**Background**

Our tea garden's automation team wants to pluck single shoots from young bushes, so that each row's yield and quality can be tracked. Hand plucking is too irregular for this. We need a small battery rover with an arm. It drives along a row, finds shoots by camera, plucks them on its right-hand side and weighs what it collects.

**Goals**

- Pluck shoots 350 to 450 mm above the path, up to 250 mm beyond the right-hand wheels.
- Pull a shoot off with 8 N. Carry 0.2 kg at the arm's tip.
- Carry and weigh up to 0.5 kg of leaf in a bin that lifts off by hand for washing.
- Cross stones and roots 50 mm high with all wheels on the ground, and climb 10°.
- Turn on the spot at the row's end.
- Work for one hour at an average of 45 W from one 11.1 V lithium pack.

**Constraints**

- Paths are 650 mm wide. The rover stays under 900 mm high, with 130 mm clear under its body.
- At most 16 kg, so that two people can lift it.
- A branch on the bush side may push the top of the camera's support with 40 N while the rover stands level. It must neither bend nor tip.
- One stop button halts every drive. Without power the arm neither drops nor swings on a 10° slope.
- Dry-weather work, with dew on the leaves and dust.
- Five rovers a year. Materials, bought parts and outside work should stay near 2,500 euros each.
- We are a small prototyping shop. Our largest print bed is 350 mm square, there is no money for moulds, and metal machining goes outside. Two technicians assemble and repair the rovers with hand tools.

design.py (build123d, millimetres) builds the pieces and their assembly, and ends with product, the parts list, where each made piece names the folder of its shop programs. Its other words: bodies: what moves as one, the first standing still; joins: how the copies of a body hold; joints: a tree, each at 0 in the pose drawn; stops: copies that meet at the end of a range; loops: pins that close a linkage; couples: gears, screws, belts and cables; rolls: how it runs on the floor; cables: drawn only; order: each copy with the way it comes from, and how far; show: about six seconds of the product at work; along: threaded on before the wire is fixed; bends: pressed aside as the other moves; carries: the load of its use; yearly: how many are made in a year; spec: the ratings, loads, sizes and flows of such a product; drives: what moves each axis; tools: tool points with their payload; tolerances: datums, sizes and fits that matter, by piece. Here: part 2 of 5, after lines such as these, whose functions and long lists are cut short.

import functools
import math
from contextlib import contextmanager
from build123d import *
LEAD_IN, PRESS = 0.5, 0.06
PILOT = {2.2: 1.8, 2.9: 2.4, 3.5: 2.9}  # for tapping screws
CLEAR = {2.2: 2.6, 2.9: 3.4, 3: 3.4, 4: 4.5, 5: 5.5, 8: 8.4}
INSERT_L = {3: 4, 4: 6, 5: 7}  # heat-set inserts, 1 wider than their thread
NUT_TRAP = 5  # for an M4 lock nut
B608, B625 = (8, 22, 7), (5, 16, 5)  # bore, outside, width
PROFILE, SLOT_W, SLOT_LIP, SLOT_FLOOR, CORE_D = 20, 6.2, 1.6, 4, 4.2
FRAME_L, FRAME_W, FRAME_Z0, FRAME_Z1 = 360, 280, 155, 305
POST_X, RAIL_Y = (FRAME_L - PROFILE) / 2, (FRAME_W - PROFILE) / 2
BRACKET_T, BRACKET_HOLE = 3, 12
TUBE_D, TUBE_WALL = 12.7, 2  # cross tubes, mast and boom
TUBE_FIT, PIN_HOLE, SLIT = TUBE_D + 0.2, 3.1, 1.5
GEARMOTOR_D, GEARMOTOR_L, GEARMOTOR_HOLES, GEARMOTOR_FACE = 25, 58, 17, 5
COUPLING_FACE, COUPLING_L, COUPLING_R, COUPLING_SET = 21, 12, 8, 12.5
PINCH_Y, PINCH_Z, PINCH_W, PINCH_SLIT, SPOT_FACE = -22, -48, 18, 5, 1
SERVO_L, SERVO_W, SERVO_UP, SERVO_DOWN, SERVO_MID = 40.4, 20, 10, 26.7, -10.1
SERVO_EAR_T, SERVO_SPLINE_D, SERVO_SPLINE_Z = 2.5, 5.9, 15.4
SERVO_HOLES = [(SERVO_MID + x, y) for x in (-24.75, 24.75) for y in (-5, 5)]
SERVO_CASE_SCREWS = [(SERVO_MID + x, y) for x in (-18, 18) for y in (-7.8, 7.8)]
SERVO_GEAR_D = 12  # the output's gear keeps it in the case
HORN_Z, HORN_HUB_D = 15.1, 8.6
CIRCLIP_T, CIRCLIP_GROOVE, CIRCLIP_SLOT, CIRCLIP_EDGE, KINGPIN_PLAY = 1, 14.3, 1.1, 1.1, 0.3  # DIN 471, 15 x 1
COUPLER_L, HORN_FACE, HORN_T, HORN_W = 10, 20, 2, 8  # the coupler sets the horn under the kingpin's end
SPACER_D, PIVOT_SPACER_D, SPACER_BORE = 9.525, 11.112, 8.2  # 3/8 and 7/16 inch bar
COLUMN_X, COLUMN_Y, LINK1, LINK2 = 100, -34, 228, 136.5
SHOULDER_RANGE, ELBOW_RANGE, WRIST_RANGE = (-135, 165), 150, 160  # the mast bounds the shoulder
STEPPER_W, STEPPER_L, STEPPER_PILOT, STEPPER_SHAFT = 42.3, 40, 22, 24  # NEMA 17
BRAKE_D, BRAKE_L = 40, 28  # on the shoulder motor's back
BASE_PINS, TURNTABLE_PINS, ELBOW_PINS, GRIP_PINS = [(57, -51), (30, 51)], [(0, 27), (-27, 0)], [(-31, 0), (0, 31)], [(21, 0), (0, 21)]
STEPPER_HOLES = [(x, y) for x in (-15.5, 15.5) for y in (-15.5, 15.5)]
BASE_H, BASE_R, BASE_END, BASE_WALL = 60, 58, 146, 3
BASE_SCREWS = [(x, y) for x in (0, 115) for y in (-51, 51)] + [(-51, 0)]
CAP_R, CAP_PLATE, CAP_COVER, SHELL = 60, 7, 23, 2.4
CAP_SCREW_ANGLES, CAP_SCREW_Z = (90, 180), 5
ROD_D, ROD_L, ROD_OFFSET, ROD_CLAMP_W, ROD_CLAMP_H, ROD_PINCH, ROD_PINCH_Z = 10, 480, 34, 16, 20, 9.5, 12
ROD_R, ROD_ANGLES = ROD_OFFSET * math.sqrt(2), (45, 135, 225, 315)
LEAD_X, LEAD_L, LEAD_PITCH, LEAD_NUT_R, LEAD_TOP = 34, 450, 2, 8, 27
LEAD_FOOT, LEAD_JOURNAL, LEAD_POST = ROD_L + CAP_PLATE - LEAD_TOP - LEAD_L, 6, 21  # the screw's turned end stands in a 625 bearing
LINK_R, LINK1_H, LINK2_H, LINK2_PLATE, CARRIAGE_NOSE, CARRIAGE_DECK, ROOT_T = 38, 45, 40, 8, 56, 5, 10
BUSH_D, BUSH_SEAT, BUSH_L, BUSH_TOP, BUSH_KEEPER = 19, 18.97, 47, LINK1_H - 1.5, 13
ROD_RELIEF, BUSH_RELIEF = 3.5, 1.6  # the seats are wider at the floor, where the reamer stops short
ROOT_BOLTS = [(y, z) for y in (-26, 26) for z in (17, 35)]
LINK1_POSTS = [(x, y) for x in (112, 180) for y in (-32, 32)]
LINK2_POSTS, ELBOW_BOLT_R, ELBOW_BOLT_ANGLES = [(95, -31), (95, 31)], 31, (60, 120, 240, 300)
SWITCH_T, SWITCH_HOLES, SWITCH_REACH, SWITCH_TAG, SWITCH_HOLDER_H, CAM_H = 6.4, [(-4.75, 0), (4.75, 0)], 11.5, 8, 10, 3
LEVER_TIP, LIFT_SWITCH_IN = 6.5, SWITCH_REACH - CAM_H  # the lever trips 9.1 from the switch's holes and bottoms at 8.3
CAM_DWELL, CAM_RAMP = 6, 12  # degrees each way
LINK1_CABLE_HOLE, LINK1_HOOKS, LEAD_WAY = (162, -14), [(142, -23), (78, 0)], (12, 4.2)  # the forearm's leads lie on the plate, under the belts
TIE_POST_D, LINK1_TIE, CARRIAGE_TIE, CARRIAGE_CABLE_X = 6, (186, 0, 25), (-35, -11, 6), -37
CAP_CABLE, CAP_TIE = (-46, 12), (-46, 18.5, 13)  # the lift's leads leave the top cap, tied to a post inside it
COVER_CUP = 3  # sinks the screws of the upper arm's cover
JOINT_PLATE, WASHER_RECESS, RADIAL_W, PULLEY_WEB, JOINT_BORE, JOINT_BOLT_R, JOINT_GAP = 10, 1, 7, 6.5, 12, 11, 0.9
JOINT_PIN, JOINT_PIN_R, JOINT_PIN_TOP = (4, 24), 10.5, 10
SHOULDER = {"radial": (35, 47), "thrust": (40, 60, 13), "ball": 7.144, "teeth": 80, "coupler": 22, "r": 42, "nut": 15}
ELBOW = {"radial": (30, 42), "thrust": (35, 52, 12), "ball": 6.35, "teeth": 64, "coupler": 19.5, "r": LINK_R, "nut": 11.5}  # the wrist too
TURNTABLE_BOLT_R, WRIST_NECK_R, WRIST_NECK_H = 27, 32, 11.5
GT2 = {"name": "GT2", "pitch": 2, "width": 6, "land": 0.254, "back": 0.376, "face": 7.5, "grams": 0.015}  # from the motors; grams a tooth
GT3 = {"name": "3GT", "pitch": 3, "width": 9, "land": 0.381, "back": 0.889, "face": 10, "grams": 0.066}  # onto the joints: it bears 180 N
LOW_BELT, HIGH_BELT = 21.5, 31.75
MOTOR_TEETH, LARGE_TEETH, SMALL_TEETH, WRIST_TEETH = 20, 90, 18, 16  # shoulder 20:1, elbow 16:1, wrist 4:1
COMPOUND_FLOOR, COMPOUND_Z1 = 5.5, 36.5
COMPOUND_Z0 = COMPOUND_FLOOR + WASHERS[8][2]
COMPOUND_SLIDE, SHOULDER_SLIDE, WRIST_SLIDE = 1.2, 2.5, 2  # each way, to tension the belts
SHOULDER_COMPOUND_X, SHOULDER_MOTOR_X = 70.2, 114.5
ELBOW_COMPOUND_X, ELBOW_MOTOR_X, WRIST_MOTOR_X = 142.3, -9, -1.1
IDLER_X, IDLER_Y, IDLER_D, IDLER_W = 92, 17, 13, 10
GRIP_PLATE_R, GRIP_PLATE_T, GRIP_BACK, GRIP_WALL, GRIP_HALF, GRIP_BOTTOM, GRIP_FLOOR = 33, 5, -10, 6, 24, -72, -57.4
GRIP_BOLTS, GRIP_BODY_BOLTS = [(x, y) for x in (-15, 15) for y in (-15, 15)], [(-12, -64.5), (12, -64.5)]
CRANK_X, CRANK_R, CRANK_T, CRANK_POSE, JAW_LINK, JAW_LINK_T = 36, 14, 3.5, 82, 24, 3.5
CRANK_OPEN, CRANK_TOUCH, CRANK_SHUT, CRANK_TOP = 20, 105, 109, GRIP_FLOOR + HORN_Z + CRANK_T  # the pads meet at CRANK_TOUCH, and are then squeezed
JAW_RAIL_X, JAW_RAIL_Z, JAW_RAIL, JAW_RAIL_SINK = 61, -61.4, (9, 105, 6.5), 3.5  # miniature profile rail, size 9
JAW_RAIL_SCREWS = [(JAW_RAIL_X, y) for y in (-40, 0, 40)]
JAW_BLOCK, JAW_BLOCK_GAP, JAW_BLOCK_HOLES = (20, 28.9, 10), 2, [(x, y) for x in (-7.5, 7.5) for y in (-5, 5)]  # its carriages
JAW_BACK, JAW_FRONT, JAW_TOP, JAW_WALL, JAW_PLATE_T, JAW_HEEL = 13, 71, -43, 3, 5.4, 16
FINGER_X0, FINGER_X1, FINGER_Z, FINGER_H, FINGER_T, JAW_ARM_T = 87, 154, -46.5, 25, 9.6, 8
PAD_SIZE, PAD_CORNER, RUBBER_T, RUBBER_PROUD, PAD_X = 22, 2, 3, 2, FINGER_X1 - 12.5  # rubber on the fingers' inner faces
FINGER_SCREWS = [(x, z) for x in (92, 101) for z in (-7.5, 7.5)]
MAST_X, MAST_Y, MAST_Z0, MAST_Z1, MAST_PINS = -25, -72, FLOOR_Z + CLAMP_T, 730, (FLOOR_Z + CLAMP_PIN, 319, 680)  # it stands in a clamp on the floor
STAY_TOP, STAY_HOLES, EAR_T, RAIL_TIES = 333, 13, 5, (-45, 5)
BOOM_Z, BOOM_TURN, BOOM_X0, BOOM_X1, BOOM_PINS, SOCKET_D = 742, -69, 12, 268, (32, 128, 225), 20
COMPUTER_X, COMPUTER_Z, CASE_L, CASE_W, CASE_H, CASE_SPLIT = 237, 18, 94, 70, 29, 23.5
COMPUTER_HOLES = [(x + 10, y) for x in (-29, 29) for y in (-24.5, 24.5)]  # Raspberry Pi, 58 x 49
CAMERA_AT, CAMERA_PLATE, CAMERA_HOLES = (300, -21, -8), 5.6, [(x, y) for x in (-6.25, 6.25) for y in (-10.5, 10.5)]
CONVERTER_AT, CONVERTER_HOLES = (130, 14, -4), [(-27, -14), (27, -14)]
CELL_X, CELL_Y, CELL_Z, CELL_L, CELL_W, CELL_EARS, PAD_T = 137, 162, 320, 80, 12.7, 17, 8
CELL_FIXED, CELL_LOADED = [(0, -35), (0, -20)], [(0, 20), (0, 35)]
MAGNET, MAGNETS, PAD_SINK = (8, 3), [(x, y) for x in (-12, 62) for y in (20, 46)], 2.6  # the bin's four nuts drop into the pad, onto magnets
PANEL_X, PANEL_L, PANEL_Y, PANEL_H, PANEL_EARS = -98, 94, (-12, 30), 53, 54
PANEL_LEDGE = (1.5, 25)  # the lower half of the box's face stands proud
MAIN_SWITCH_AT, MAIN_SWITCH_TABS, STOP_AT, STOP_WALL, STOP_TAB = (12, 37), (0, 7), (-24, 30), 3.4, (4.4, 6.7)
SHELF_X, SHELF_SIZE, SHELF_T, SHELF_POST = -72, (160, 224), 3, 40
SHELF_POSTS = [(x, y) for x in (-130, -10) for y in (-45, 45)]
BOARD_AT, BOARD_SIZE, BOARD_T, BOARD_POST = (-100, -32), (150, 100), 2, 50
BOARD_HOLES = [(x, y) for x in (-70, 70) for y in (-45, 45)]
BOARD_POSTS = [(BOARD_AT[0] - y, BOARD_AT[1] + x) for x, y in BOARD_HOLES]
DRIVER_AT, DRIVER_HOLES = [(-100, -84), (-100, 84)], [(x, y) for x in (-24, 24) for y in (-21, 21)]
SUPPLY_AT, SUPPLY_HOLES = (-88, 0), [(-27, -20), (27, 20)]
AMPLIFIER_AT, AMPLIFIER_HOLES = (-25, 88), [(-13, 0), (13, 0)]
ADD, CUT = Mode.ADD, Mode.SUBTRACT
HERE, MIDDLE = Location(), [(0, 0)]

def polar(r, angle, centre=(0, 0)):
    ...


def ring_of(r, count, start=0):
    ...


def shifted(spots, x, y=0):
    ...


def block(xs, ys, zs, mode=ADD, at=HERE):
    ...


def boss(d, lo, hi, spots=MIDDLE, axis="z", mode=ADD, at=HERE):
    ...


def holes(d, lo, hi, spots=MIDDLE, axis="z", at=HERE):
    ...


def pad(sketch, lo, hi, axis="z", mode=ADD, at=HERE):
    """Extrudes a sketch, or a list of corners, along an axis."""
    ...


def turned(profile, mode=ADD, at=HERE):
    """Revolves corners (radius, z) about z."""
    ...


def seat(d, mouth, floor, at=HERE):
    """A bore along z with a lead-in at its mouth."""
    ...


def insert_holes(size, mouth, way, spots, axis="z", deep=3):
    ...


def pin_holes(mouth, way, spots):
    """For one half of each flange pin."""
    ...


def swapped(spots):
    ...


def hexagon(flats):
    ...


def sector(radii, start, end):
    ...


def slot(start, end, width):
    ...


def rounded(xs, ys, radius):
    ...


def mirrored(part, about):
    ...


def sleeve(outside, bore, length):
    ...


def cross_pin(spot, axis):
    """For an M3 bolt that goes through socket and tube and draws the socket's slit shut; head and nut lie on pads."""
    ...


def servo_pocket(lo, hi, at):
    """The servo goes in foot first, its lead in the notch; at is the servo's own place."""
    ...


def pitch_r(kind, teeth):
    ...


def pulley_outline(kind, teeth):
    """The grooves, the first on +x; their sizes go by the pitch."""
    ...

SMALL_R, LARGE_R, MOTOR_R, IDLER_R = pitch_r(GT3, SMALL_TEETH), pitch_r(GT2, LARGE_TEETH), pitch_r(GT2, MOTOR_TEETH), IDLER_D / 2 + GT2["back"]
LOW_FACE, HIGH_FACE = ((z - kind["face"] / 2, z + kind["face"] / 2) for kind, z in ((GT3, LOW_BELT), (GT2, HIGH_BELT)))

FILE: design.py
def make_belt(path):
    kind, tooth = path.kind, ((-0.275, 0), (-0.14, 0.35), (0.14, 0.35), (0.275, 0))
    arcs = [[polar(r + kind["back"], math.degrees(meets + sweep * f), (x, y)) for f in (0, 0.5, 1)] for _, (x, y, r), meets, sweep in path.wraps]
    back = Wire([edge for a, b in zip(arcs, arcs[1:] + arcs[:1]) for edge in (Edge.make_three_point_arc(*a), Edge.make_line(a[2], b[0]))])
    teeth = [path.point(path.first + (k + along) * path.pitch, -kind["land"] - deep * kind["pitch"]) for k in range(path.teeth) for along, deep in tooth]
    with BuildPart() as belt:
        pad(Face(back, [Wire.make_polygon(teeth)]), -kind["width"] / 2, kind["width"] / 2)
    return belt.part


def make_compound_pulley():
    with BuildPart() as pulley:
        boss(B608[1] + 6, COMPOUND_Z0, LOW_FACE[0])
        pad(pulley_outline(GT3, SMALL_TEETH), *LOW_FACE)
        turned([(0, LOW_FACE[1]), (LARGE_R + 0.8, LOW_FACE[1]), (LARGE_R + 0.8, LOW_FACE[1] + 0.7), (LARGE_R - GT2["land"], HIGH_FACE[0]), (0, HIGH_FACE[0])])
        pad(pulley_outline(GT2, LARGE_TEETH), *HIGH_FACE)
        boss(2 * LARGE_R + 3, HIGH_FACE[1], COMPOUND_Z1)
        holes(SPACER_D + 0.6, COMPOUND_Z0, COMPOUND_Z1)
        for mouth, way in ((COMPOUND_Z0, 1), (COMPOUND_Z1, -1)):
            seat(B608[1] - PRESS, mouth, mouth + way * B608[2])
            holes(15, mouth, mouth + way * (B608[2] + 0.6))
    return pulley.part


def thrust_faces(joint):
    """Where the two thrust bearings bear on the coupler and on the pulley."""
    return WASHER_RECESS - joint["thrust"][2], JOINT_PLATE - WASHER_RECESS + joint["thrust"][2]


JOINT_PINS = ring_of(JOINT_PIN_R, 2, 45)  # spring pins: they carry the torque from the spindle to the coupler


def output_pulley(joint):
    r, (bore, outside, _), web = pitch_r(GT3, joint["teeth"]), joint["thrust"], thrust_faces(joint)[1]
    (lo, hi), top = LOW_FACE, web + PULLEY_WEB
    spindle, spigot = (joint["radial"][0] + PRESS) / 2, (bore + PRESS) / 2
    with BuildPart() as pulley:
        turned([(0, lo - 2), (r + 1.4, lo - 2), (r + 1.4, lo - 1.6), (r - GT3["land"], lo), (0, lo)])
        pad(pulley_outline(GT3, joint["teeth"]), lo, hi)
        boss(2 * r + 2.4, hi, top)
        holes(outside + 0.8, 0, web)
        step = JOINT_PLATE - WASHER_RECESS
        turned([(0, -2.5), (spindle - LEAD_IN, -2.5), (spindle, LEAD_IN - 2.5), (spindle, step), (spindle + 1.8, step), (spigot, step + 4), (spigot, web), (0, web)])
        seat(JOINT_BORE, top, -3)
        holes(CLEAR[4], -3, top, ring_of(JOINT_BOLT_R, 4))
        holes(JOINT_PIN[0], -3, top, JOINT_PINS)
        holes(CLEAR[4], JOINT_PIN_TOP, top, JOINT_PINS)
    return pulley.part


def make_shoulder_pulley():
    return output_pulley(SHOULDER)


def make_joint_pulley():
    return output_pulley(ELBOW)


def coupler_features(joint, cam_r, cam_angle):
    """Pocket and spigot for the thrust bearing, socket for the spindle, nut traps, and the home switch's cam."""
    (bore, outside, _), floor = joint["thrust"], thrust_faces(joint)[0]
    pad(sector((cam_r - 1, cam_r + CAM_H), cam_angle - CAM_DWELL, cam_angle + CAM_DWELL), -17, -JOINT_GAP)
    for side in (-1, 1):
        edge = cam_angle + side * CAM_DWELL
        pad([polar(cam_r - 1, edge), polar(cam_r + CAM_H, edge), polar(cam_r - 0.5, edge + side * CAM_RAMP)][::side], -17, -JOINT_GAP)
    holes(outside + 0.8, floor, 0)
    spigot = (bore + PRESS) / 2
    turned([(0, floor), (spigot, floor), (spigot, 0.3), (spigot - LEAD_IN, 0.8), (0, 0.8)])
    seat(joint["radial"][0] + 0.5, 0.8, -3.4)  # clear of the spindle's end, so that the bolts preload the thrust bearings
    holes(JOINT_PIN[0], JOINT_PIN_TOP - JOINT_PIN[1] - 1, 0, JOINT_PINS)
    holes(JOINT_BORE, -joint["coupler"], 0)
    holes(CLEAR[4], -joint["coupler"], 0, ring_of(JOINT_BOLT_R, 4))
    for k in range(4):
        pad(hexagon(7.2), -joint["coupler"], -joint["nut"], mode=CUT, at=Rot(0, 0, 90 * k) * Pos(JOINT_BOLT_R, 0) * Rot(0, 0, 30))


ELBOW_BOLTS, TURNTABLE_BOLTS = [polar(ELBOW_BOLT_R, a) for a in ELBOW_BOLT_ANGLES], ring_of(TURNTABLE_BOLT_R, 4, 45)


def make_shoulder_coupler():
    with BuildPart() as coupler:
        boss(2 * SHOULDER["r"], -SHOULDER["coupler"], -JOINT_GAP)
        coupler_features(SHOULDER, SHOULDER["r"], SHOULDER_RANGE[1])
        insert_holes(4, -SHOULDER["coupler"], 1, TURNTABLE_BOLTS, deep=1)
        pin_holes(-SHOULDER["coupler"], 1, swapped(TURNTABLE_PINS))
    return coupler.part


def make_elbow_coupler():
    with BuildPart() as coupler:
        boss(2 * LINK_R, -ELBOW["coupler"], -JOINT_GAP)
        coupler_features(ELBOW, LINK_R, 180 + ELBOW_RANGE)
        insert_holes(4, -ELBOW["coupler"], 1, ELBOW_BOLTS, deep=5)
        pin_holes(-ELBOW["coupler"], 1, ELBOW_PINS)
    return coupler.part


def make_wrist_coupler():
    with BuildPart() as coupler:
        boss(2 * WRIST_NECK_R, -WRIST_NECK_H, -JOINT_GAP)
        boss(2 * LINK_R, -ELBOW["coupler"], -WRIST_NECK_H)
        coupler_features(ELBOW, WRIST_NECK_R, 180 + WRIST_RANGE)
        insert_holes(4, -ELBOW["coupler"], 1, GRIP_BOLTS, deep=1)
        pin_holes(-ELBOW["coupler"], 1, GRIP_PINS)
    return coupler.part


def joint_seats(joint, x):
    """The radial bearing is pressed onto a lip, between the housing washers of the two thrust bearings."""
    holes(joint["radial"][1] - 2.6, 0, JOINT_PLATE, [(x, 0)])
    seat(joint["radial"][1] - PRESS, JOINT_PLATE - WASHER_RECESS, JOINT_PLATE - WASHER_RECESS - RADIAL_W, Pos(x, 0))
    seat(joint["thrust"][1] + 0.5, 0, WASHER_RECESS, Pos(x, 0))
    seat(joint["thrust"][1] + 0.5, JOINT_PLATE, JOINT_PLATE - WASHER_RECESS, Pos(x, 0))


def compound_seat(x):
    """The pulley's bolt stands in a slot, where it tensions the second belt."""
    ends = (x - COMPOUND_SLIDE, 0), (x + COMPOUND_SLIDE, 0)
    pad(slot(*ends, B608[1] + 7.4), COMPOUND_FLOOR, JOINT_PLATE, mode=CUT)
    pad(slot(*ends, CLEAR[8]), 0, JOINT_PLATE, mode=CUT)


def stepper_seat(x, lo, hi, slide=0):
    """NEMA 17 holes; in slots where the motor tensions its belt."""
    for (u, v), d in [((0, 0), STEPPER_PILOT + 0.4)] + [(spot, CLEAR[3]) for spot in STEPPER_HOLES]:
        if slide:
            pad(slot((x + u - slide, v), (x + u + slide, v), d), lo, hi, mode=CUT)
        else:
            holes(d, lo, hi, [(x + u, v)])


def stepper_spot_faces(x, lo):
    holes(6.4, lo, lo + SPOT_FACE, shifted(STEPPER_HOLES, x))


def switch_place(axis_x, radius, z):
    """A home switch that lies under a plate, behind the joint, its lever toward the coupler."""
    return Pos(axis_x - radius - SWITCH_REACH, LEVER_TIP, z - SWITCH_T) * Rot(0, 0, -90)


SHOULDER_SWITCH = Rot(0, 0, 180) * switch_place(0, SHOULDER["r"], 0)
ELBOW_SWITCH = switch_place(LINK1, LINK_R, -SWITCH_HOLDER_H)
WRIST_SWITCH = switch_place(LINK2, WRIST_NECK_R, 0)
LIFT_SWITCH = Location(Plane((-20, 0, CAP_COVER - LIFT_SWITCH_IN), (0, 1, 0), (1, 0, 0)))
WELL_FLOOR = 4


def base_outline(inset):
    with BuildSketch() as outline:
        with Locations((-BASE_R + inset, 0)):
            Rectangle(BASE_R + BASE_END - 2 * inset, 2 * (BASE_R - inset), align=(Align.MIN, Align.CENTER))
        fillet(outline.vertices().group_by(Axis.X)[-1], 25 - inset)
        fillet(outline.vertices().group_by(Axis.X)[0], BASE_R - inset - 1)
    return outline.sketch


def make_arm_base():
    """Lies on its deck: z runs down to the floor."""
    well = STEPPER_W / 2 + 0.4
    with BuildPart() as base:
        pad(base_outline(0), 0, BASE_H)
        pad(base_outline(BASE_WALL), JOINT_PLATE, BASE_H, mode=CUT)
        boss(11, JOINT_PLATE, BASE_H, BASE_SCREWS + BASE_PINS)
        insert_holes(4, BASE_H, -1, BASE_SCREWS)
        pin_holes(BASE_H, -1, BASE_PINS)
        block((SHOULDER_MOTOR_X - well - 6, BASE_END - 1), (-well - 3, well + 3), (JOINT_PLATE, JOINT_PLATE + WELL_FLOOR))
        block((SHOULDER_MOTOR_X - well - SHOULDER_SLIDE, SHOULDER_MOTOR_X + well + SHOULDER_SLIDE), (-well, well), (0, JOINT_PLATE), CUT)
        stepper_seat(SHOULDER_MOTOR_X, JOINT_PLATE, JOINT_PLATE + WELL_FLOOR, SHOULDER_SLIDE)
        joint_seats(SHOULDER, 0)
        compound_seat(SHOULDER_COMPOUND_X)
        holes(PILOT[2.2], 0, 14, SWITCH_HOLES, at=SHOULDER_SWITCH)
    return base.part


# Column

ROD_SPOTS = [polar(ROD_R, a) for a in ROD_ANGLES]
TOP_SCREW_ANGLES = tuple(-a for a in CAP_SCREW_ANGLES)


def rod_clamps(frame=HERE):
    return [frame * Rot(0, 0, angle) * Pos(ROD_R, 0) for angle in ROD_ANGLES]


def column_plate(lug_angles):
    """A disc under z = 0 with four slit collars, which set the rods' spacing, and the cover's lugs."""
    half, pinch = ROD_CLAMP_W / 2, [(-ROD_PINCH, ROD_PINCH_Z)]
    turned([(0, -CAP_PLATE), (CAP_R - 0.6, -CAP_PLATE), (CAP_R, 0.6 - CAP_PLATE), (CAP_R, 0), (0, 0)])
    for clamp in rod_clamps():
        boss(ROD_CLAMP_W, 0, ROD_CLAMP_H, at=clamp)
        block((-ROD_PINCH - 5.5, 0), (-half, half), (0, ROD_CLAMP_H), at=clamp)
        seat(ROD_D, ROD_CLAMP_H, 0, clamp)
        holes(ROD_D + 0.4, 0, ROD_RELIEF, at=clamp)
        block((-ROD_PINCH - 6, 0), (-SLIT / 2, SLIT / 2), (0, ROD_CLAMP_H), CUT, clamp)
        holes(CLEAR[4], -half, half, pinch, "y", clamp)
        holes(8, half - SPOT_FACE, half, pinch, "y", clamp)
        pad(shifted(hexagon(7.2), *pinch[0]), -half, NUT_TRAP - half, "y", CUT, clamp)
    for angle in lug_angles:
        block((CAP_R - 11, CAP_R - SHELL - 0.3), (-4, 4), (0, 2 * CAP_SCREW_Z - 1), at=Rot(0, 0, angle))
        holes(PILOT[2.9], CAP_R - 11, CAP_R, [(0, CAP_SCREW_Z)], "x", Rot(0, 0, angle))


def make_turntable():
    with BuildPart() as plate:
        column_plate(CAP_SCREW_ANGLES)
        holes(CLEAR[4], -CAP_PLATE, 0, TURNTABLE_BOLTS)
        holes(2 * JOINT_BOLT_R + 10, -CAP_PLATE, 0)
        pin_holes(-CAP_PLATE, 1, TURNTABLE_PINS)
        top = LEAD_FOOT + LEAD_JOURNAL
        boss(LEAD_POST, 0, top, [(LEAD_X, 0)])  # it takes the arm's weight off the lift motor's bearings
        seat(B625[1] - PRESS, top, top - B625[2], Pos(LEAD_X, 0))
        holes(13, LEAD_FOOT - 1, top, [(LEAD_X, 0)])
    return plate.part


def make_top_plate():
    with BuildPart() as plate:
        column_plate(TOP_SCREW_ANGLES)
        stepper_seat(LEAD_X, -CAP_PLATE, 0)
        stepper_spot_faces(LEAD_X, -SPOT_FACE)
        block((-10, 10), (LIFT_SWITCH_IN - CAP_COVER, 4), (-7, 0), at=LIFT_SWITCH)
        holes(PILOT[2.2], -7, 0, SWITCH_HOLES, at=LIFT_SWITCH)
        holes(8, -CAP_PLATE, 0, [(-40, 0)])
        boss(TIE_POST_D, 0, CAP_TIE[2] + 5, [CAP_TIE[:2]])
    return plate.part


def column_cover(screw_angles):
    turned([(CAP_R - SHELL, 0), (CAP_R, 0), (CAP_R, CAP_COVER - 0.8), (CAP_R - 0.8, CAP_COVER), (0, CAP_COVER), (0, CAP_COVER - SHELL), (CAP_R - SHELL, CAP_COVER - SHELL)])
    holes(ROD_D + 0.6, CAP_COVER - SHELL, CAP_COVER, ROD_SPOTS)
    for angle in screw_angles:
        holes(CLEAR[2.9], CAP_R - 4, CAP_R + 1, [(0, CAP_SCREW_Z)], "x", Rot(0, 0, angle))


def make_turntable_cover():
    with BuildPart() as cover:
        column_cover(CAP_SCREW_ANGLES)
        holes(10, CAP_COVER - SHELL, CAP_COVER, [(LEAD_X, 0)])
    return cover.part


def make_top_cover():
    with BuildPart() as cover:
        column_cover(TOP_SCREW_ANGLES)
        holes(23, 10, CAP_COVER, [(LEAD_X, 0)])
        block((-11, 11), (0, 12), (-0.6, SWITCH_T + 0.6), CUT, LIFT_SWITCH)
        holes(10, 10, CAP_COVER, [CAP_CABLE])
    return cover.part


# Links

CARRIAGE_UNDER, BUSH_FOOT = LINK1_H - CARRIAGE_DECK, BUSH_TOP - BUSH_L
BUSH_KEEPERS, LEAD_NUT_HOLES = [polar(ROD_R - BUSH_KEEPER, a) for a in ROD_ANGLES], ring_of(LEAD_NUT_R, 4, 45)


def make_carriage():
    half = ROD_OFFSET + BUSH_D / 2 + 2
    with BuildPart() as carriage:
        pad(rounded((-half, half), (-half, half), 12), 0, LINK1_H)
        boss(BUSH_D + 8, 0, LINK1_H, ROD_SPOTS)
        block((ROD_OFFSET, CARRIAGE_NOSE), (-LINK_R, LINK_R), (0, LINK1_H))
        block((4 - half, CARRIAGE_NOSE), (-20, 20), (0, CARRIAGE_UNDER), CUT)
        pad(rounded((-20, 20), (4 - half, half - 4), 4), 0, CARRIAGE_UNDER, mode=CUT)
        boss(BUSH_D + 4, BUSH_FOOT, 0, ROD_SPOTS)
        boss(8, BUSH_FOOT, 0, BUSH_KEEPERS)
        for spot in ROD_SPOTS:
            seat(BUSH_SEAT, BUSH_FOOT, BUSH_TOP, Pos(*spot))
        holes(BUSH_D + 0.4, BUSH_TOP - BUSH_RELIEF, BUSH_TOP, ROD_SPOTS)
        holes(ROD_D + 5, 0, LINK1_H, ROD_SPOTS)
        holes(PILOT[2.9], BUSH_FOOT, BUSH_FOOT + 11, BUSH_KEEPERS)
        boss(TIE_POST_D, 0, CARRIAGE_UNDER, [CARRIAGE_TIE[:2]])  # the hanging bundle is tied to it
        stepper_seat(ELBOW_MOTOR_X, CARRIAGE_UNDER, LINK1_H)
        stepper_spot_faces(ELBOW_MOTOR_X, CARRIAGE_UNDER)
        holes(10.4, CARRIAGE_UNDER, LINK1_H, [(LEAD_X, 0)])
        holes(CLEAR[3], CARRIAGE_UNDER, LINK1_H, shifted(LEAD_NUT_HOLES, LEAD_X))
        holes(7, CARRIAGE_UNDER, LINK1_H, [(CARRIAGE_CABLE_X, 0)])
        insert_holes(5, CARRIAGE_NOSE, -1, ROOT_BOLTS, "x", 4)
    return carriage.part


def link1_outline(inset, start=CARRIAGE_NOSE):
    with BuildSketch() as outline:
        with Locations((start, 0)):
            Rectangle(LINK1 - start, 2 * (LINK_R - inset), align=(Align.MIN, Align.CENTER))
        with Locations((LINK1, 0)):
            Circle(LINK_R - inset)
    return outline.sketch


def make_upper_arm_plate():
    inner, top, root = LINK_R - SHELL - 0.2, LINK1_H - SHELL, CARRIAGE_NOSE + ROOT_T
    with BuildPart() as plate:
        pad(link1_outline(0), 0, JOINT_PLATE)
        chamfer(plate.edges().group_by(Axis.Z)[-1], 0.4)
        block((CARRIAGE_NOSE, root), (-inner, inner), (JOINT_PLATE - 1, top))
        block((CARRIAGE_NOSE, root), (-20, 20), (22, top), CUT)
        for side in (-1, 1):
            pad([(root, JOINT_PLATE), (LINK1 - 25, JOINT_PLATE), (LINK1_POSTS[-1][0] + 4, top), (root, top)], side * (inner - 2.6), side * inner, "y")
            pad(slot((IDLER_X, side * (IDLER_Y - 2)), (IDLER_X, side * (IDLER_Y + 6)), CLEAR[4]), 0, JOINT_PLATE, mode=CUT)
        boss(7, JOINT_PLATE, top, LINK1_POSTS)
        holes(9.6, top - COVER_CUP, top, LINK1_POSTS)
        holes(PILOT[2.9], top - COVER_CUP - 12, top, LINK1_POSTS)
        width, high = LEAD_WAY
        block((CARRIAGE_NOSE, root), (-width / 2, width / 2), (JOINT_PLATE, top), CUT)
        for x, y in LINK1_HOOKS:
            under = JOINT_PLATE + high
            pad([(y - width / 2 - 3, JOINT_PLATE), (y - width / 2, JOINT_PLATE), (y - width / 2, under), (y + width / 2, under), (y + width / 2, under + 2), (y - width / 2 - 3, under + 2)], x - 3, x + 3, "x")
        boss(TIE_POST_D, JOINT_PLATE, LINK1_TIE[2] + 5, [LINK1_TIE[:2]])
        holes(CLEAR[5], CARRIAGE_NOSE, root, ROOT_BOLTS, "x")
        joint_seats(ELBOW, LINK1)
        compound_seat(ELBOW_COMPOUND_X)
        holes(PILOT[2.2], SWITCH_T, 24, SWITCH_HOLES, at=ELBOW_SWITCH)
        holes(5, 0, JOINT_PLATE, [LINK1_CABLE_HOLE])
    return plate.part


def make_upper_arm_cover():
    with BuildPart() as cover:
        pad(link1_outline(0, CARRIAGE_NOSE + 0.4), JOINT_PLATE, LINK1_H)
        chamfer(cover.edges().group_by(Axis.Z)[-1], 0.6)
        pad(link1_outline(SHELL), JOINT_PLATE, LINK1_H - SHELL, mode=CUT)
        boss(9, LINK1_H - SHELL - COVER_CUP, LINK1_H - SHELL, LINK1_POSTS)
        holes(6, LINK1_H - COVER_CUP, LINK1_H, LINK1_POSTS)
        holes(CLEAR[2.9], JOINT_PLATE, LINK1_H, LINK1_POSTS)
    return cover.part


def make_idler_post():
    top = HIGH_BELT - IDLER_W / 2 - JOINT_PLATE
    with BuildPart() as post:
        turned([(2.15, 0), (6, 0), (6, top - 4), (3.4, top - 1), (3.4, top), (2.15, top)])
    return post.part


def make_switch_holder():
    with BuildPart() as holder:
        pad(rounded((-11, 11), (-9, 6), 1.5), 0, SWITCH_HOLDER_H)
        holes(CLEAR[2.2], 0, SWITCH_HOLDER_H, SWITCH_HOLES)
    return holder.part


LINK2_BOLT_Z, LINK2_CABLE_X = 3.5, 32


def make_forearm_plate():
    with BuildPart() as plate:
        pad(slot((0, 0), (LINK2, 0), 2 * LINK_R), 0, LINK2_PLATE)
        chamfer(plate.edges().group_by(Axis.Z)[-1], 0.4)
        boss(ELBOW["thrust"][1] + 7, LINK2_PLATE, JOINT_PLATE, [(LINK2, 0)])
        joint_seats(ELBOW, LINK2)
        stepper_seat(WRIST_MOTOR_X, 0, LINK2_PLATE, WRIST_SLIDE)
        holes(CLEAR[4], 0, LINK2_PLATE, ELBOW_BOLTS)
        holes(8.2, 0, LINK2_BOLT_Z, ELBOW_BOLTS)
        holes(CLEAR[2.9], 0, LINK2_PLATE, LINK2_POSTS)
        holes(6.4, 0, LINK2_BOLT_Z, LINK2_POSTS)
        holes(PILOT[2.2], SWITCH_T, SWITCH_T + LINK2_PLATE, SWITCH_HOLES, at=WRIST_SWITCH)
        holes(10, 0, LINK2_PLATE, [(LINK2_CABLE_X, 0)])
    return plate.part


def make_forearm_cover():
    with BuildPart() as cover:
        pad(slot((0, 0), (LINK2, 0), 2 * LINK_R), LINK2_PLATE, LINK2_H)
        chamfer(cover.edges().group_by(Axis.Z)[-1], 0.6)
        pad(slot((0, 0), (LINK2, 0), 2 * (LINK_R - SHELL)), LINK2_PLATE, LINK2_H - 3, mode=CUT)
        boss(10, LINK2_PLATE, LINK2_H - 1, ELBOW_BOLTS + LINK2_POSTS)
        holes(CLEAR[4], LINK2_PLATE, LINK2_H, ELBOW_BOLTS)
        holes(PILOT[2.9], LINK2_PLATE, LINK2_PLATE + 12, LINK2_POSTS)
        holes(JOINT_BORE + 2, LINK2_H - 3, LINK2_H)
        boss(10, LINK2_H - 8, LINK2_H - 1, ELBOW_PINS)
        pin_holes(LINK2_H, -1, ELBOW_PINS)
    return cover.part

# Gripper

def jaw_pin(crank):
    """How far a slider's pin stands from the middle at that crank angle."""
    across, along = polar(CRANK_R, crank)
    return across + math.sqrt(JAW_LINK ** 2 - along ** 2)


JAW_SHUT, JAW_TOUCH, JAW_OPEN, JAW_POSE = (jaw_pin(crank) for crank in (CRANK_SHUT, CRANK_TOUCH, CRANK_OPEN, CRANK_POSE))
JAW_INSIDE, JAW_SEAT, JAW_SCREWS = JAW_OPEN + JAW_HEEL, JAW_RAIL_Z + JAW_BLOCK[2], shifted(JAW_BLOCK_HOLES, JAW_RAIL_X)
GRIP_SERVO = Pos(CRANK_X, 0, GRIP_FLOOR) * Rot(0, 0, 90)


def make_gripper_bracket():
    top, front = -ELBOW["coupler"] - GRIP_PLATE_T, JAW_BACK - 0.3
    with BuildPart() as bracket:
        with BuildSketch(Plane.XZ):
            with BuildLine():
                Polyline((GRIP_BACK + GRIP_WALL, top - 5), (GRIP_BACK + GRIP_WALL, top), (GRIP_BACK, top), (GRIP_BACK, GRIP_BOTTOM), (front, GRIP_BOTTOM), (front, -48))
                RadiusArc((front, -48), (GRIP_BACK + GRIP_WALL, top - 5), 30)
            make_face()
        extrude(amount=GRIP_HALF, both=True)
        block((GRIP_BACK + GRIP_WALL, front), (3 - GRIP_HALF, GRIP_HALF - 3), (GRIP_BOTTOM, top), CUT)
        boss(2 * GRIP_PLATE_R, top, top + GRIP_PLATE_T)
        block((GRIP_BACK, 0), (-GRIP_HALF, GRIP_HALF), (top, top + GRIP_PLATE_T))
        holes(CLEAR[4], top, 0, GRIP_BOLTS)
        holes(JOINT_BORE, top, 0)
        pin_holes(top + GRIP_PLATE_T, -1, GRIP_PINS)
        holes(CLEAR[4], GRIP_BACK, GRIP_BACK + GRIP_WALL, GRIP_BODY_BOLTS, "x")
    return bracket.part


def make_gripper_body():
    outer, inside, rail = JAW_INSIDE + JAW_WALL, (-JAW_INSIDE, JAW_INSIDE), JAW_RAIL[0] / 2 + 0.15
    with BuildPart() as body:
        pad([(JAW_BACK, GRIP_BOTTOM), (JAW_FRONT - 5, GRIP_BOTTOM), (JAW_FRONT, GRIP_BOTTOM + 6), (JAW_FRONT, JAW_TOP), (JAW_BACK, JAW_TOP)], -outer, outer, "y")
        block((JAW_BACK, JAW_FRONT), inside, (GRIP_FLOOR, 0), CUT)
        block((JAW_RAIL_X - JAW_BLOCK[0] / 2 - 1, JAW_FRONT), inside, (JAW_RAIL_Z + 1, 0), CUT)
        block((JAW_RAIL_X - rail, JAW_RAIL_X + rail), inside, (JAW_RAIL_Z, 0), CUT)
        insert_holes(3, JAW_RAIL_Z, -1, JAW_RAIL_SCREWS)
        block((GRIP_BACK + GRIP_WALL, JAW_BACK), (3.15 - GRIP_HALF, GRIP_HALF - 3.15), (GRIP_BOTTOM, GRIP_FLOOR))
        servo_pocket(-20, 0, GRIP_SERVO)
        insert_holes(4, GRIP_BACK + GRIP_WALL, 1, GRIP_BODY_BOLTS, "x")
    return body.part


@functools.cache
def make_jaw_slider_left():
    """Its link pin and its carriage stand on y = 0; the carriage's balls take the finger's overhang."""
    arm, plate = (FINGER_T - JAW_TOUCH, FINGER_T - JAW_TOUCH + JAW_ARM_T), JAW_SEAT + JAW_PLATE_T
    with BuildPart() as slider:
        block((JAW_SCREWS[0][0] - 5, JAW_FRONT + 6), (-10, JAW_HEEL), (JAW_SEAT, plate))
        block((CRANK_X - 5, JAW_FRONT + 6), (-5, 12), (GRIP_FLOOR + SERVO_UP + 0.5, CRANK_TOP - 0.5))
        boss(9, CRANK_TOP - 0.5, CRANK_TOP, [(CRANK_X, 0)])
        block((JAW_FRONT + 1.5, FINGER_SCREWS[-1][0] + 5), arm, (FINGER_Z - FINGER_H / 2, FINGER_Z + FINGER_H / 2))
        holes(CLEAR[3], JAW_SEAT, plate, JAW_SCREWS)
        holes(6, plate, CRANK_TOP, JAW_SCREWS)
        insert_holes(3, CRANK_TOP, -1, [(CRANK_X, 0)], deep=1.5)
        holes(CLEAR[2.2], *arm, shifted(FINGER_SCREWS, 0, FINGER_Z), "y")
    return slider.part


def make_jaw_slider_right():
    return mirrored(make_jaw_slider_left(), Plane.XZ)


def make_jaw_link():
    with BuildPart() as link:
        pad(slot((0, 0), (JAW_LINK, 0), 8), 0, JAW_LINK_T)
        holes(4.2, 0, JAW_LINK_T, [(0, 0), (JAW_LINK, 0)])
    return link.part


def pad_outline(grown=0):
    half = PAD_SIZE / 2 + grown
    return rounded((-half, half), (-half, half), PAD_CORNER + grown)


def make_finger():
    """The face of its rubber pad lies on y = 0."""
    with BuildPart() as finger:
        pad([(FINGER_X0, RUBBER_PROUD), (FINGER_X1, RUBBER_PROUD), (FINGER_X1, RUBBER_T + 2), (FINGER_X1 - 17, FINGER_T), (FINGER_X0, FINGER_T)], -FINGER_H / 2, FINGER_H / 2)
        holes(PILOT[2.2], 0, FINGER_T, FINGER_SCREWS, "y")
        pad(pad_outline(0.2), 0, RUBBER_T, "y", CUT, Pos(PAD_X, 0))
    return finger.part


def make_finger_pad():
    with BuildPart() as rubber:
        pad(pad_outline(), 0, RUBBER_T)
    return rubber.part


# Mast and boom

MAST_PIN_TURNS, BOOM_PIN_TURNS = (90, 0, BOOM_TURN + 90), (90, 0, 90)


def round_tube(length, pins, turns):
    with BuildPart() as tube:
        boss(TUBE_D, 0, length, axis="x")
        holes(TUBE_D - 2 * TUBE_WALL, 0, length, axis="x")
        for x, turn in zip(pins, turns):
            holes(PIN_HOLE, -TUBE_D, TUBE_D, [(x, 0)], at=Rot(turn, 0, 0))
    return tube.part


def make_mast():
    return round_tube(MAST_Z1 - MAST_Z0, [z - MAST_Z0 for z in MAST_PINS], MAST_PIN_TURNS)


def make_boom():
    return round_tube(BOOM_X1 - BOOM_X0, [x - BOOM_X0 for x in BOOM_PINS], BOOM_PIN_TURNS)


def make_mast_stay():
    """The mast runs through its collar, on the origin's vertical; z = 0 is the top of the rail."""
    rail, top, ear, half = -RAIL_Y - MAST_Y, STAY_TOP - FRAME_Z1, STAY_HOLES + 5, SOCKET_D / 2
    with BuildPart() as stay:
        side = [(ear, rail - PROFILE / 2), (ear, rail + PROFILE / 2), (half, 0)]
        pad(side + [(-x, y) for x, y in side[::-1]], 0, EAR_T)  # the ears run on as a gusset, which bears a push at the mast's top
        block((-4, 4), (rail - 4, 0), (0, top))
        pad(rounded((-half, half), (-half, half), 2), 0, top)
        seat(TUBE_FIT, top, 0)
        cross_pin((0, MAST_PINS[1] - FRAME_Z1), "x")
        block((-SLIT / 2, SLIT / 2), (0, half), (0, top), CUT)
        holes(CLEAR[4], 0, EAR_T, [(-STAY_HOLES, rail), (STAY_HOLES, rail)])
    return stay.part


ALONG_BOOM = Rot(0, 90, 0)


def make_mast_elbow():
    """The axes of mast and boom cross at the origin."""
    low, reach = MAST_PINS[-1] - BOOM_Z - 12, 48
    with BuildPart() as elbow:
        with BuildSketch(Plane.XZ) as side:
            Polygon((-10, low), (10, low), (10, -56), (20, -52), (30, -14), (reach, -10), (reach, 10), (-10, 10), align=None)
            fillet(side.vertices().sort_by_distance((-10, 10))[0], 16)
        extrude(amount=SOCKET_D / 2, both=True)
        chamfer(elbow.faces().filter_by(Axis.Y).edges(), 2)
        seat(TUBE_FIT, low, MAST_Z1 - BOOM_Z)
        seat(TUBE_FIT, reach, BOOM_X0, ALONG_BOOM)
        cross_pin((0, MAST_PINS[-1] - BOOM_Z), "y")
        cross_pin((BOOM_PINS[0], 0), "y")
        block((-SOCKET_D / 2, 0), (-SLIT / 2, SLIT / 2), (low, low + 40), CUT)
        block((BOOM_X0 + 4, reach), (-SLIT / 2, SLIT / 2), (0, SOCKET_D / 2), CUT)
    return elbow.part


def make_converter_holder():
    x, y, z = CONVERTER_AT
    with BuildPart() as holder:
        boss(SOCKET_D, x - 38, x + 42, axis="x")
        pad(rounded((x - 35, x + 42), (z - 23, z + 21), 2), 5, y, "y")
        seat(TUBE_FIT, x - 38, x + 42, ALONG_BOOM)
        cross_pin((BOOM_PINS[1], 0), "z")
        block((x - 38, x + 42), (-SOCKET_D / 2, 0), (-SLIT / 2, SLIT / 2), CUT)
        holes(PILOT[2.9], 5, y, shifted(CONVERTER_HOLES, x, z), "y")
    return holder.part


def make_computer_tray():
    xs, ys = (COMPUTER_X - CASE_L / 2 - 3, COMPUTER_X + CASE_L / 2 + 3), (-CASE_W / 2 - 3, CASE_W / 2 + 3)
    x, y, z = CAMERA_AT
    with BuildPart() as tray:
        pad(rounded(xs, ys, 3), SOCKET_D / 2 - 2, COMPUTER_Z + 3)
        pad(rounded((xs[0] + 2.5, xs[1] - 2.5), (ys[0] + 2.5, ys[1] - 2.5), 5), COMPUTER_Z, COMPUTER_Z + 3, mode=CUT)
        boss(SOCKET_D, xs[0] + 7, BOOM_X1 + 8, axis="x")
        block((xs[0] + 7, BOOM_X1 + 8), (-8, 8), (0, SOCKET_D / 2))
        block((xs[1] - 6.5, xs[1] - 0.5), (y - 17, y + 17), (z, SOCKET_D / 2))
        pad(rounded((xs[1] - 6.5, x + 18), (y - 17, y + 17), 2), z, z + CAMERA_PLATE)
        seat(TUBE_FIT, xs[0] + 7, BOOM_X1, ALONG_BOOM)
        cross_pin((BOOM_PINS[2], 0), "y")
        block((xs[0] + 7, BOOM_X1 - 8), (-SLIT / 2, SLIT / 2), (-SOCKET_D / 2, 0), CUT)
        holes(2.9, 0, COMPUTER_Z, shifted(COMPUTER_HOLES, COMPUTER_X))
        holes(5.6, 0, COMPUTER_Z - 6, shifted(COMPUTER_HOLES, COMPUTER_X))
        holes(PILOT[2.2], z, z + CAMERA_PLATE, shifted(CAMERA_HOLES, x, y))
        block((x - 12.6, x - 8), (y - 9.5, y + 9.5), (z, z + CAMERA_PLATE), CUT)  # for the ribbon
    return tray.part


# Bin mount, switch box, shelf and controller

CELL_BOLTS = shifted(CELL_FIXED, 0, CELL_Y - RAIL_Y)


def make_load_cell_mount():
    top = CELL_Z - FRAME_Z1
    with BuildPart() as mount:
        pad(rounded((-CELL_EARS - 6, CELL_EARS + 6), (-PROFILE / 2, PROFILE / 2), 3), 0, EAR_T)
        block((-10, 10), (-PROFILE / 2, 19), (0, top))
        holes(CLEAR[4], 0, EAR_T, [(-CELL_EARS, 0), (CELL_EARS, 0)])
        insert_holes(4, top, -1, CELL_BOLTS)
    return mount.part


def make_bin_pad():
    with BuildPart() as plate:
        pad(rounded((-20, 70), (13, 55), 5), 0, PAD_T)
        holes(CLEAR[4], 0, PAD_T, CELL_LOADED)
        holes(8.2, PAD_T - PAD_SINK, PAD_T, CELL_LOADED)
        for place in MAGNETS:
            seat(MAGNET[0] + 0.3, PAD_T, PAD_T - NUTS[4][1] - MAGNET[1], Pos(*place))
    return plate.part


def make_switch_box():
    xs, (sx, sz) = (-PANEL_L / 2, PANEL_L / 2), MAIN_SWITCH_AT
    with BuildPart() as box:
        block((-PANEL_EARS - 6, PANEL_EARS + 6), (-PROFILE / 2, PROFILE / 2), (0, EAR_T))
        pad(rounded(xs, PANEL_Y, 2), 0, PANEL_H)
        block((xs[0] + 2, xs[1] - 2), (PANEL_Y[0] - PANEL_LEDGE[0], PANEL_Y[0]), (0, PANEL_LEDGE[1]))
        block((xs[0] + 6, xs[1] - 6), (PANEL_Y[0] + 2, PANEL_Y[1] - STOP_WALL), (0, PANEL_H - 3), CUT)
        block((sx - 9.7, sx + 9.7), (PANEL_Y[0], 0), (sz - 6.5, sz + 6.5), CUT)  # rocker switch 21 x 15
        block((-22, 34), (PANEL_Y[0] - PANEL_LEDGE[0], 0), (0, 14), CUT)
        holes(16.2, 0, PANEL_Y[1], [STOP_AT], "y")  # stop button 16
        holes(CLEAR[4], 0, EAR_T, [(-PANEL_EARS, 0), (PANEL_EARS, 0)])
    return box.part


MODULE_SCREWS = [spot for at in DRIVER_AT for spot in shifted(DRIVER_HOLES, *at)] + shifted(SUPPLY_HOLES, *SUPPLY_AT) + shifted(AMPLIFIER_HOLES, *AMPLIFIER_AT)
SHELF_HOLES = {CLEAR[4]: SHELF_POSTS, CLEAR[3]: BOARD_POSTS + MODULE_SCREWS, 20: [(MAST_X, MAST_Y)]}
SHELF_CORNER = 5


def make_shelf():
    with BuildPart() as shelf:
        pad(rounded((SHELF_X - SHELF_SIZE[0] / 2, SHELF_X + SHELF_SIZE[0] / 2), (-SHELF_SIZE[1] / 2, SHELF_SIZE[1] / 2), SHELF_CORNER), 0, SHELF_T)
        for d, spots in SHELF_HOLES.items():
            holes(d, 0, SHELF_T, spots)
    return shelf.part


def make_controller_board():
    with BuildPart() as board:
        block((-BOARD_SIZE[0] / 2, BOARD_SIZE[0] / 2), (-BOARD_SIZE[1] / 2, BOARD_SIZE[1] / 2), (0, BOARD_T))
        holes(3.2, 0, BOARD_T, BOARD_HOLES)
    return board.part


# Bought parts

HEADS = {  # diameter and height of the head, and the key
    "ISO4762": {3: (5.5, 3, 2.5), 4: (7, 4, 3), 5: (8.5, 5, 4)},
    "ISO7380": {2.5: (4.7, 1.5, 1.5), 3: (5.7, 1.65, 2), 4: (7.6, 2.2, 2.5), 5: (9.5, 2.75, 3), 8: (14, 4.4, 5)},
    "TAPPING": {2.2: (4.2, 1.8, 0), 2.9: (5.5, 2.4, 0), 3.5: (6.6, 2.9, 0)},
}
NUTS = {3: (5.5, 2.4, 3.9), 4: (7, 3.2, 5), 5: (8, 4.7, 6.2), 8: (13, 6.8, 9.2)}  # across flats, height, height with nylon insert


def make_screw(kind, d, length):
    (head, high, key), r = HEADS[kind][d], d / 2
    tip = [(0.1 * d, -length), (r, 0.8 * d - length)] if kind == "TAPPING" else [(0.38 * d, -length), (r, 0.12 * d - length)]
    crown = {"ISO4762": [(0.5, 0.9), (0.45, 1)], "ISO7380": [(0.5, 0.15), (0.45, 0.4), (0.35, 0.75), (0.22, 1)], "TAPPING": [(0.5, 0.55), (0.33, 1)]}[kind]
    with BuildPart() as screw:
        turned([(0, -length), *tip, (r, 0), (head / 2, 0), *[(head * u, high * v) for u, v in crown], (0, high)])
        if key:
            pad(hexagon(key), 0.45 * high, high, mode=CUT)
        else:
            for turn in (0, 90):
                block((-0.25 * head, 0.25 * head), (-0.06 * head, 0.06 * head), (0.46 * high, high), CUT, Rot(0, 0, turn))
    return screw.part


def hexagon_head(flats, high):
    pad(hexagon(flats), 0, high)
    turned([(0, 0), (flats / 2, 0), (0.6 * flats, 0.07 * flats), (0.6 * flats, high - 0.07 * flats), (flats / 2, high), (0, high)], Mode.INTERSECT)


def make_hexagon_bolt(length):
    with BuildPart() as bolt:
        hexagon_head(13, 5.3)
        turned([(0, 0), (4, 0), (4, 0.6 - length), (3.4, -length), (0, -length)])
    return bolt.part


def make_nut(d, lock=False):
    flats, high, locked = NUTS[d]
    with BuildPart() as nut:
        hexagon_head(flats, high)
        if lock:
            turned([(0, high), (0.47 * flats, high), (0.4 * flats, locked), (0, locked)])
        holes(d, 0, locked)
    return nut.part


def make_set_screw():
    with BuildPart() as screw:
        turned([(0, 0), (1.5, 0), (1.5, -4.64), (1.15, -5), (0, -5)])
        pad(hexagon(1.5), -1.95, 0, mode=CUT)
    return screw.part


def make_insert(d):
    with BuildPart() as insert:
        boss(d + 1, -INSERT_L[d], 0)
        holes(d, -INSERT_L[d], 0)
    return insert.part


def make_shoulder_screw():
    with BuildPart() as screw:
        turned([(0, -8), (1.5, -8), (1.5, -4), (2, -4), (2, 0), (3.5, 0), (3.5, 3), (0, 3)])
        pad(hexagon(2), 1.2, 3, mode=CUT)
    return screw.part


def make_spring_pin(d, length):
    with BuildPart() as pin:
        turned([(d / 2 - 0.5, 0), (d / 2 - 0.25, 0), (d / 2, -0.75), (d / 2, 0.75 - length), (d / 2 - 0.25, -length), (d / 2 - 0.5, -length)])
        block((-0.24, 0.24), (-d, 0), (-length, 0), CUT)
    return pin.part


def make_magnet():
    with BuildPart() as magnet:
        boss(MAGNET[0], 0, MAGNET[1])
    return magnet.part


def make_stud():
    with BuildPart() as stud:
        turned([(0, 0), (1.9, 0), (2.5, -0.6), (2.5, -49.4), (1.9, -50), (0, -50)])
    return stud.part


def make_standoff(d, flats, length):
    with BuildPart() as standoff:
        pad(hexagon(flats), 0, length)
        holes(d, 0, 12)
        holes(d, length - 12, length)
    return standoff.part


def make_slot_nut():
    """z = 0 is the profile's face; the slot runs along x."""
    lip = -SLOT_LIP
    with BuildPart() as nut:
        half = [(2.9, -0.3), (2.9, lip), (5, lip), (5, lip - 2.1), (4, lip - 3.1)]
        pad(half + [(-y, z) for y, z in half[::-1]], -5, 5, "x")
        holes(4, -6, 0)
    return nut.part


def make_corner_bracket():
    t = BRACKET_T
    with BuildPart() as bracket:
        pad([(0, 0), (PROFILE, 0), (PROFILE, t), (t, PROFILE), (0, PROFILE)], -8.5, 8.5, "y")
        block((t, PROFILE), (-6.5, 6.5), (t, PROFILE), CUT)
        holes(CLEAR[4], 0, t, [(BRACKET_HOLE, 0)])
        holes(CLEAR[4], 0, t, [(0, BRACKET_HOLE)], "x")
    return bracket.part


def make_inner_ring(size):
    bore, outside, width = size
    return sleeve(bore + 0.32 * (outside - bore), bore, width)


def make_outer_ring(size):
    bore, outside, width = size
    r, inner = outside / 2, (bore + 0.32 * (outside - bore)) / 2 + 0.05
    with BuildPart() as ring:
        turned([(inner, 0.3), (r - 1.6, 0.3), (r - 1.6, 0), (r - 0.3, 0), (r, 0.3), (r, width - 0.3), (r - 0.3, width), (r - 1.6, width), (r - 1.6, width - 0.3), (inner, width - 0.3)])
    return ring.part


def make_flanged_outer_ring(size, flange):
    (_, outside, width), (across_flange, thick) = size, flange
    with BuildPart() as ring:
        add(make_outer_ring(size))
        add(sleeve(across_flange, outside - 1, thick).moved(Pos(0, 0, width - thick)))
    return ring.part


def make_circlip():
    """DIN 471, sprung into its groove; the gap is at -y."""
    inner, back, lug, gap, eye = CIRCLIP_GROOVE / 2, 2.2, 3.6, 3.3, 1.7
    with BuildPart() as clip:
        with BuildSketch():
            with Locations((0, 0.2 * back)):
                Circle(inner + 0.8 * back)
            Rectangle(gap + 4 * eye, inner + lug, align=(Align.CENTER, Align.MAX))
            Circle(inner + lug, mode=Mode.INTERSECT)
            Circle(inner, mode=CUT)
            Rectangle(gap, inner + lug, align=(Align.CENTER, Align.MAX), mode=CUT)
            with Locations(*[polar(inner + lug - eye, 270 + side * 22) for side in (-1, 1)]):
                Circle(eye / 2, mode=CUT)
        extrude(amount=CIRCLIP_T)
    return clip.part


def make_thrust_washer(joint, on_shaft):
    (bore, outside, high), ball = joint["thrust"], joint["ball"]
    with BuildPart() as washer:
        boss(outside - 0.2 * on_shaft, 0, (high - 0.55 * ball) / 2)
        holes(bore if on_shaft else bore + 2, 0, high)
        fillet(washer.edges().filter_by(GeomType.CIRCLE).group_by(Axis.Z)[0], 0.6)
        with Locations((0, 0, high / 2 + 0.02 * ball - 0.02)):
            Torus((bore + outside) / 4, 0.52 * ball, mode=CUT)
    return washer.part


def make_thrust_balls(joint):
    (bore, outside, high), ball = joint["thrust"], joint["ball"]
    circle = (bore + outside) / 2
    with BuildPart() as balls:
        boss(circle + 1.16 * ball, -0.175 * ball, 0.175 * ball)
        holes(circle - 1.16 * ball, -high, high)
        with PolarLocations(circle / 2, 19):
            Sphere(ball / 2)
    return balls.part


def make_rod(d, length):
    with BuildPart() as rod:
        turned([(0, 0), (d / 2 - LEAD_IN, 0), (d / 2, LEAD_IN), (d / 2, length - LEAD_IN), (d / 2 - LEAD_IN, length), (0, length)])
    return rod.part


def make_lead_screw():
    turns = [(r, k * LEAD_PITCH + z) for k in range(5, LEAD_L // LEAD_PITCH - 7) for r, z in ((4, 0), (3, 0.6), (4, 1.2))]
    with BuildPart() as screw:
        journal = [(0, 0), (B625[0] / 2 - LEAD_IN, 0), (B625[0] / 2, LEAD_IN), (B625[0] / 2, LEAD_JOURNAL), (4, LEAD_JOURNAL)]
        turned([*journal, *turns, (4, LEAD_L - LEAD_IN), (4 - LEAD_IN, LEAD_L), (0, LEAD_L)])
    return screw.part


def make_lead_nut():
    with BuildPart() as nut:
        boss(10.2, -5, 10)
        boss(22, -3.5, 0)
        holes(8.1, -5, 10)
        holes(3, -3.5, 0, LEAD_NUT_HOLES)
    return nut.part


COUPLER_SETS = (6, 21)


def make_shaft_coupling():
    with BuildPart() as coupling:
        turned([(2.5, 0), (9.5, 0), (9.5, 25), (4, 25), (4, 13), (2.5, 13)])
        for z in (10, 12.5, 15):
            turned([(8, z - 0.3), (10, z - 0.3), (10, z + 0.3), (8, z + 0.3)], CUT)
        holes(3, 0, 10, [(0, z) for z in COUPLER_SETS], "x")
    return coupling.part


STEPPER_SOCKET = (STEPPER_W / 2 + 2, 0, 5 - STEPPER_L)


def stepper_slice(lo, hi, corner):
    a, b = STEPPER_W / 2, STEPPER_W / 2 - corner
    pad([(a, -b), (a, b), (b, a), (-b, a), (-a, b), (-a, -b), (-b, -a), (b, -a)], lo, hi)


def make_stepper_caps():
    with BuildPart() as caps:
        stepper_slice(-8, 0, 4)
        stepper_slice(-STEPPER_L, 9 - STEPPER_L, 4)
        boss(STEPPER_PILOT, 0, 2)
        holes(5.1, -7, 2)
        holes(3, -4.5, 0, STEPPER_HOLES)
        holes(5.6, -STEPPER_L, 1.2 - STEPPER_L, STEPPER_HOLES)
        block((STEPPER_W / 2, STEPPER_SOCKET[0] + 2), (-8, 8), (1 - STEPPER_L, 9 - STEPPER_L))  # JST PH socket, 6 ways
        block((STEPPER_SOCKET[0] - 1, STEPPER_SOCKET[0] + 2), (-7, 7), (2.5 - STEPPER_L, 7.5 - STEPPER_L), CUT)
    return caps.part


def make_stepper_brake():
    with BuildPart() as brake:
        stepper_slice(-STEPPER_L - 4, -STEPPER_L, 4)
        boss(BRAKE_D, -STEPPER_L - BRAKE_L, -STEPPER_L - 4)
    return brake.part


def make_stepper_stator():
    with BuildPart() as stator:
        stepper_slice(9 - STEPPER_L, -8, 6)
    return stator.part


def make_stepper_shaft():
    with BuildPart() as shaft:
        boss(5, -6.8, STEPPER_SHAFT)
        block((2, 3), (-3, 3), (4, STEPPER_SHAFT), CUT)
    return shaft.part


PULLEY_SET, PULLEY_HUB = 3.5, 8


def make_motor_pulley(kind, teeth):
    flange, top = 2 * pitch_r(kind, teeth) + 3.3, PULLEY_HUB + kind["width"] + 1
    with BuildPart() as pulley:
        boss(flange, 0, PULLEY_HUB)
        pad(pulley_outline(kind, teeth), PULLEY_HUB, top)
        boss(flange, top, top + 1)
        holes(5, 0, top + 1)
        holes(3, 0, flange, [(0, PULLEY_SET)], "x")
    return pulley.part


def make_idler_wheel():
    with BuildPart() as wheel:
        turned([(3.5, 0.5), (8, 0.5), (8, 1.5), (IDLER_D / 2, 1.5), (IDLER_D / 2, IDLER_W - 1.5), (8, IDLER_W - 1.5), (8, IDLER_W - 0.5), (3.5, IDLER_W - 0.5)])
    return wheel.part


def make_gearmotor_case():
    with BuildPart() as case:
        turned([(2.05, 2.5), (3.5, 2.5), (3.5, 0), (GEARMOTOR_D / 2, 0), (GEARMOTOR_D / 2, -27), (12.2, -27), (12.2, -GEARMOTOR_L), (3.2, -GEARMOTOR_L), (3.2, -GEARMOTOR_L - 2), (0, -GEARMOTOR_L - 2), (0, -8), (2.05, -8)])
        holes(3, -6, 0, ring_of(GEARMOTOR_HOLES / 2, 2))
        block((-4, 4), (4, 11), (-GEARMOTOR_L - 5, -GEARMOTOR_L))  # JST PH socket, 2 ways, side entry
        block((-3.2, 3.2), (6, 11), (-GEARMOTOR_L - 4.4, -GEARMOTOR_L - 0.6), CUT)
    return case.part


def make_gearmotor_shaft():
    with BuildPart() as shaft:
        boss(4, -7.9, 12)
        block((1.5, 3), (-3, 3), (4, 12), CUT)
    return shaft.part


def make_flange_coupling():
    with BuildPart() as coupling:
        boss(10, COUPLING_FACE - COUPLING_L, COUPLING_FACE)
        boss(22, COUPLING_FACE - 2, COUPLING_FACE)
        holes(4, 0, COUPLING_FACE)
        holes(3.2, COUPLING_FACE - 2, COUPLING_FACE, ring_of(COUPLING_R, 4, 45))
        holes(3, 0, 6, [(0, COUPLING_SET)], "x")
    return coupling.part


def make_servo_case():
    xs = (SERVO_MID - SERVO_L / 2, SERVO_MID + SERVO_L / 2)
    with BuildPart() as case:
        pad(rounded(xs, (-SERVO_W / 2, SERVO_W / 2), 1.5), -SERVO_DOWN, SERVO_UP)
        chamfer(case.edges().group_by(Axis.Z)[0], 0.8)
        pad(rounded((xs[0] - 7, xs[1] + 7), (-SERVO_W / 2, SERVO_W / 2), 1.6), 0, SERVO_EAR_T)
        holes(4.4, 0, SERVO_EAR_T, SERVO_HOLES)
        boss(13, SERVO_UP, SERVO_UP + 1.6)
        holes(SERVO_SPLINE_D + 0.1, 5, SERVO_UP + 1.6)
        holes(SERVO_GEAR_D + 0.2, 5, 8)
        holes(3.4, -SERVO_DOWN, 1.5 - SERVO_DOWN, SERVO_CASE_SCREWS)
    return case.part


def make_servo_case_screws():
    with BuildPart() as heads:
        boss(3.2, -SERVO_DOWN, 1.5 - SERVO_DOWN, SERVO_CASE_SCREWS)
        with Locations(*[(x, y, -SERVO_DOWN) for x, y in SERVO_CASE_SCREWS]):
            Box(1.8, 0.4, 1.6, mode=CUT)
            Box(0.4, 1.8, 1.6, mode=CUT)
    return heads.part


def make_servo_output():
    with BuildPart() as output:
        boss(SERVO_SPLINE_D, 5.1, SERVO_SPLINE_Z)
        boss(SERVO_GEAR_D, 5.1, 7.9)
        holes(3, SERVO_SPLINE_Z - 6, SERVO_SPLINE_Z)
    return output.part


def horn_hub(top):
    boss(HORN_HUB_D, SERVO_UP + 2.1, HORN_Z)
    holes(SERVO_SPLINE_D, 0, SERVO_SPLINE_Z)  # 25-tooth spline
    holes(3.2, 0, top)


def make_spline_coupler():
    """A socket for the servo's spline, and the same spline again further out."""
    with BuildPart() as coupler:
        boss(HORN_HUB_D, HORN_Z, SERVO_UP + 1.6 + COUPLER_L)
        boss(SERVO_SPLINE_D, HORN_Z, SERVO_SPLINE_Z + COUPLER_L)
        horn_hub(SERVO_SPLINE_Z + COUPLER_L)
    return coupler.part
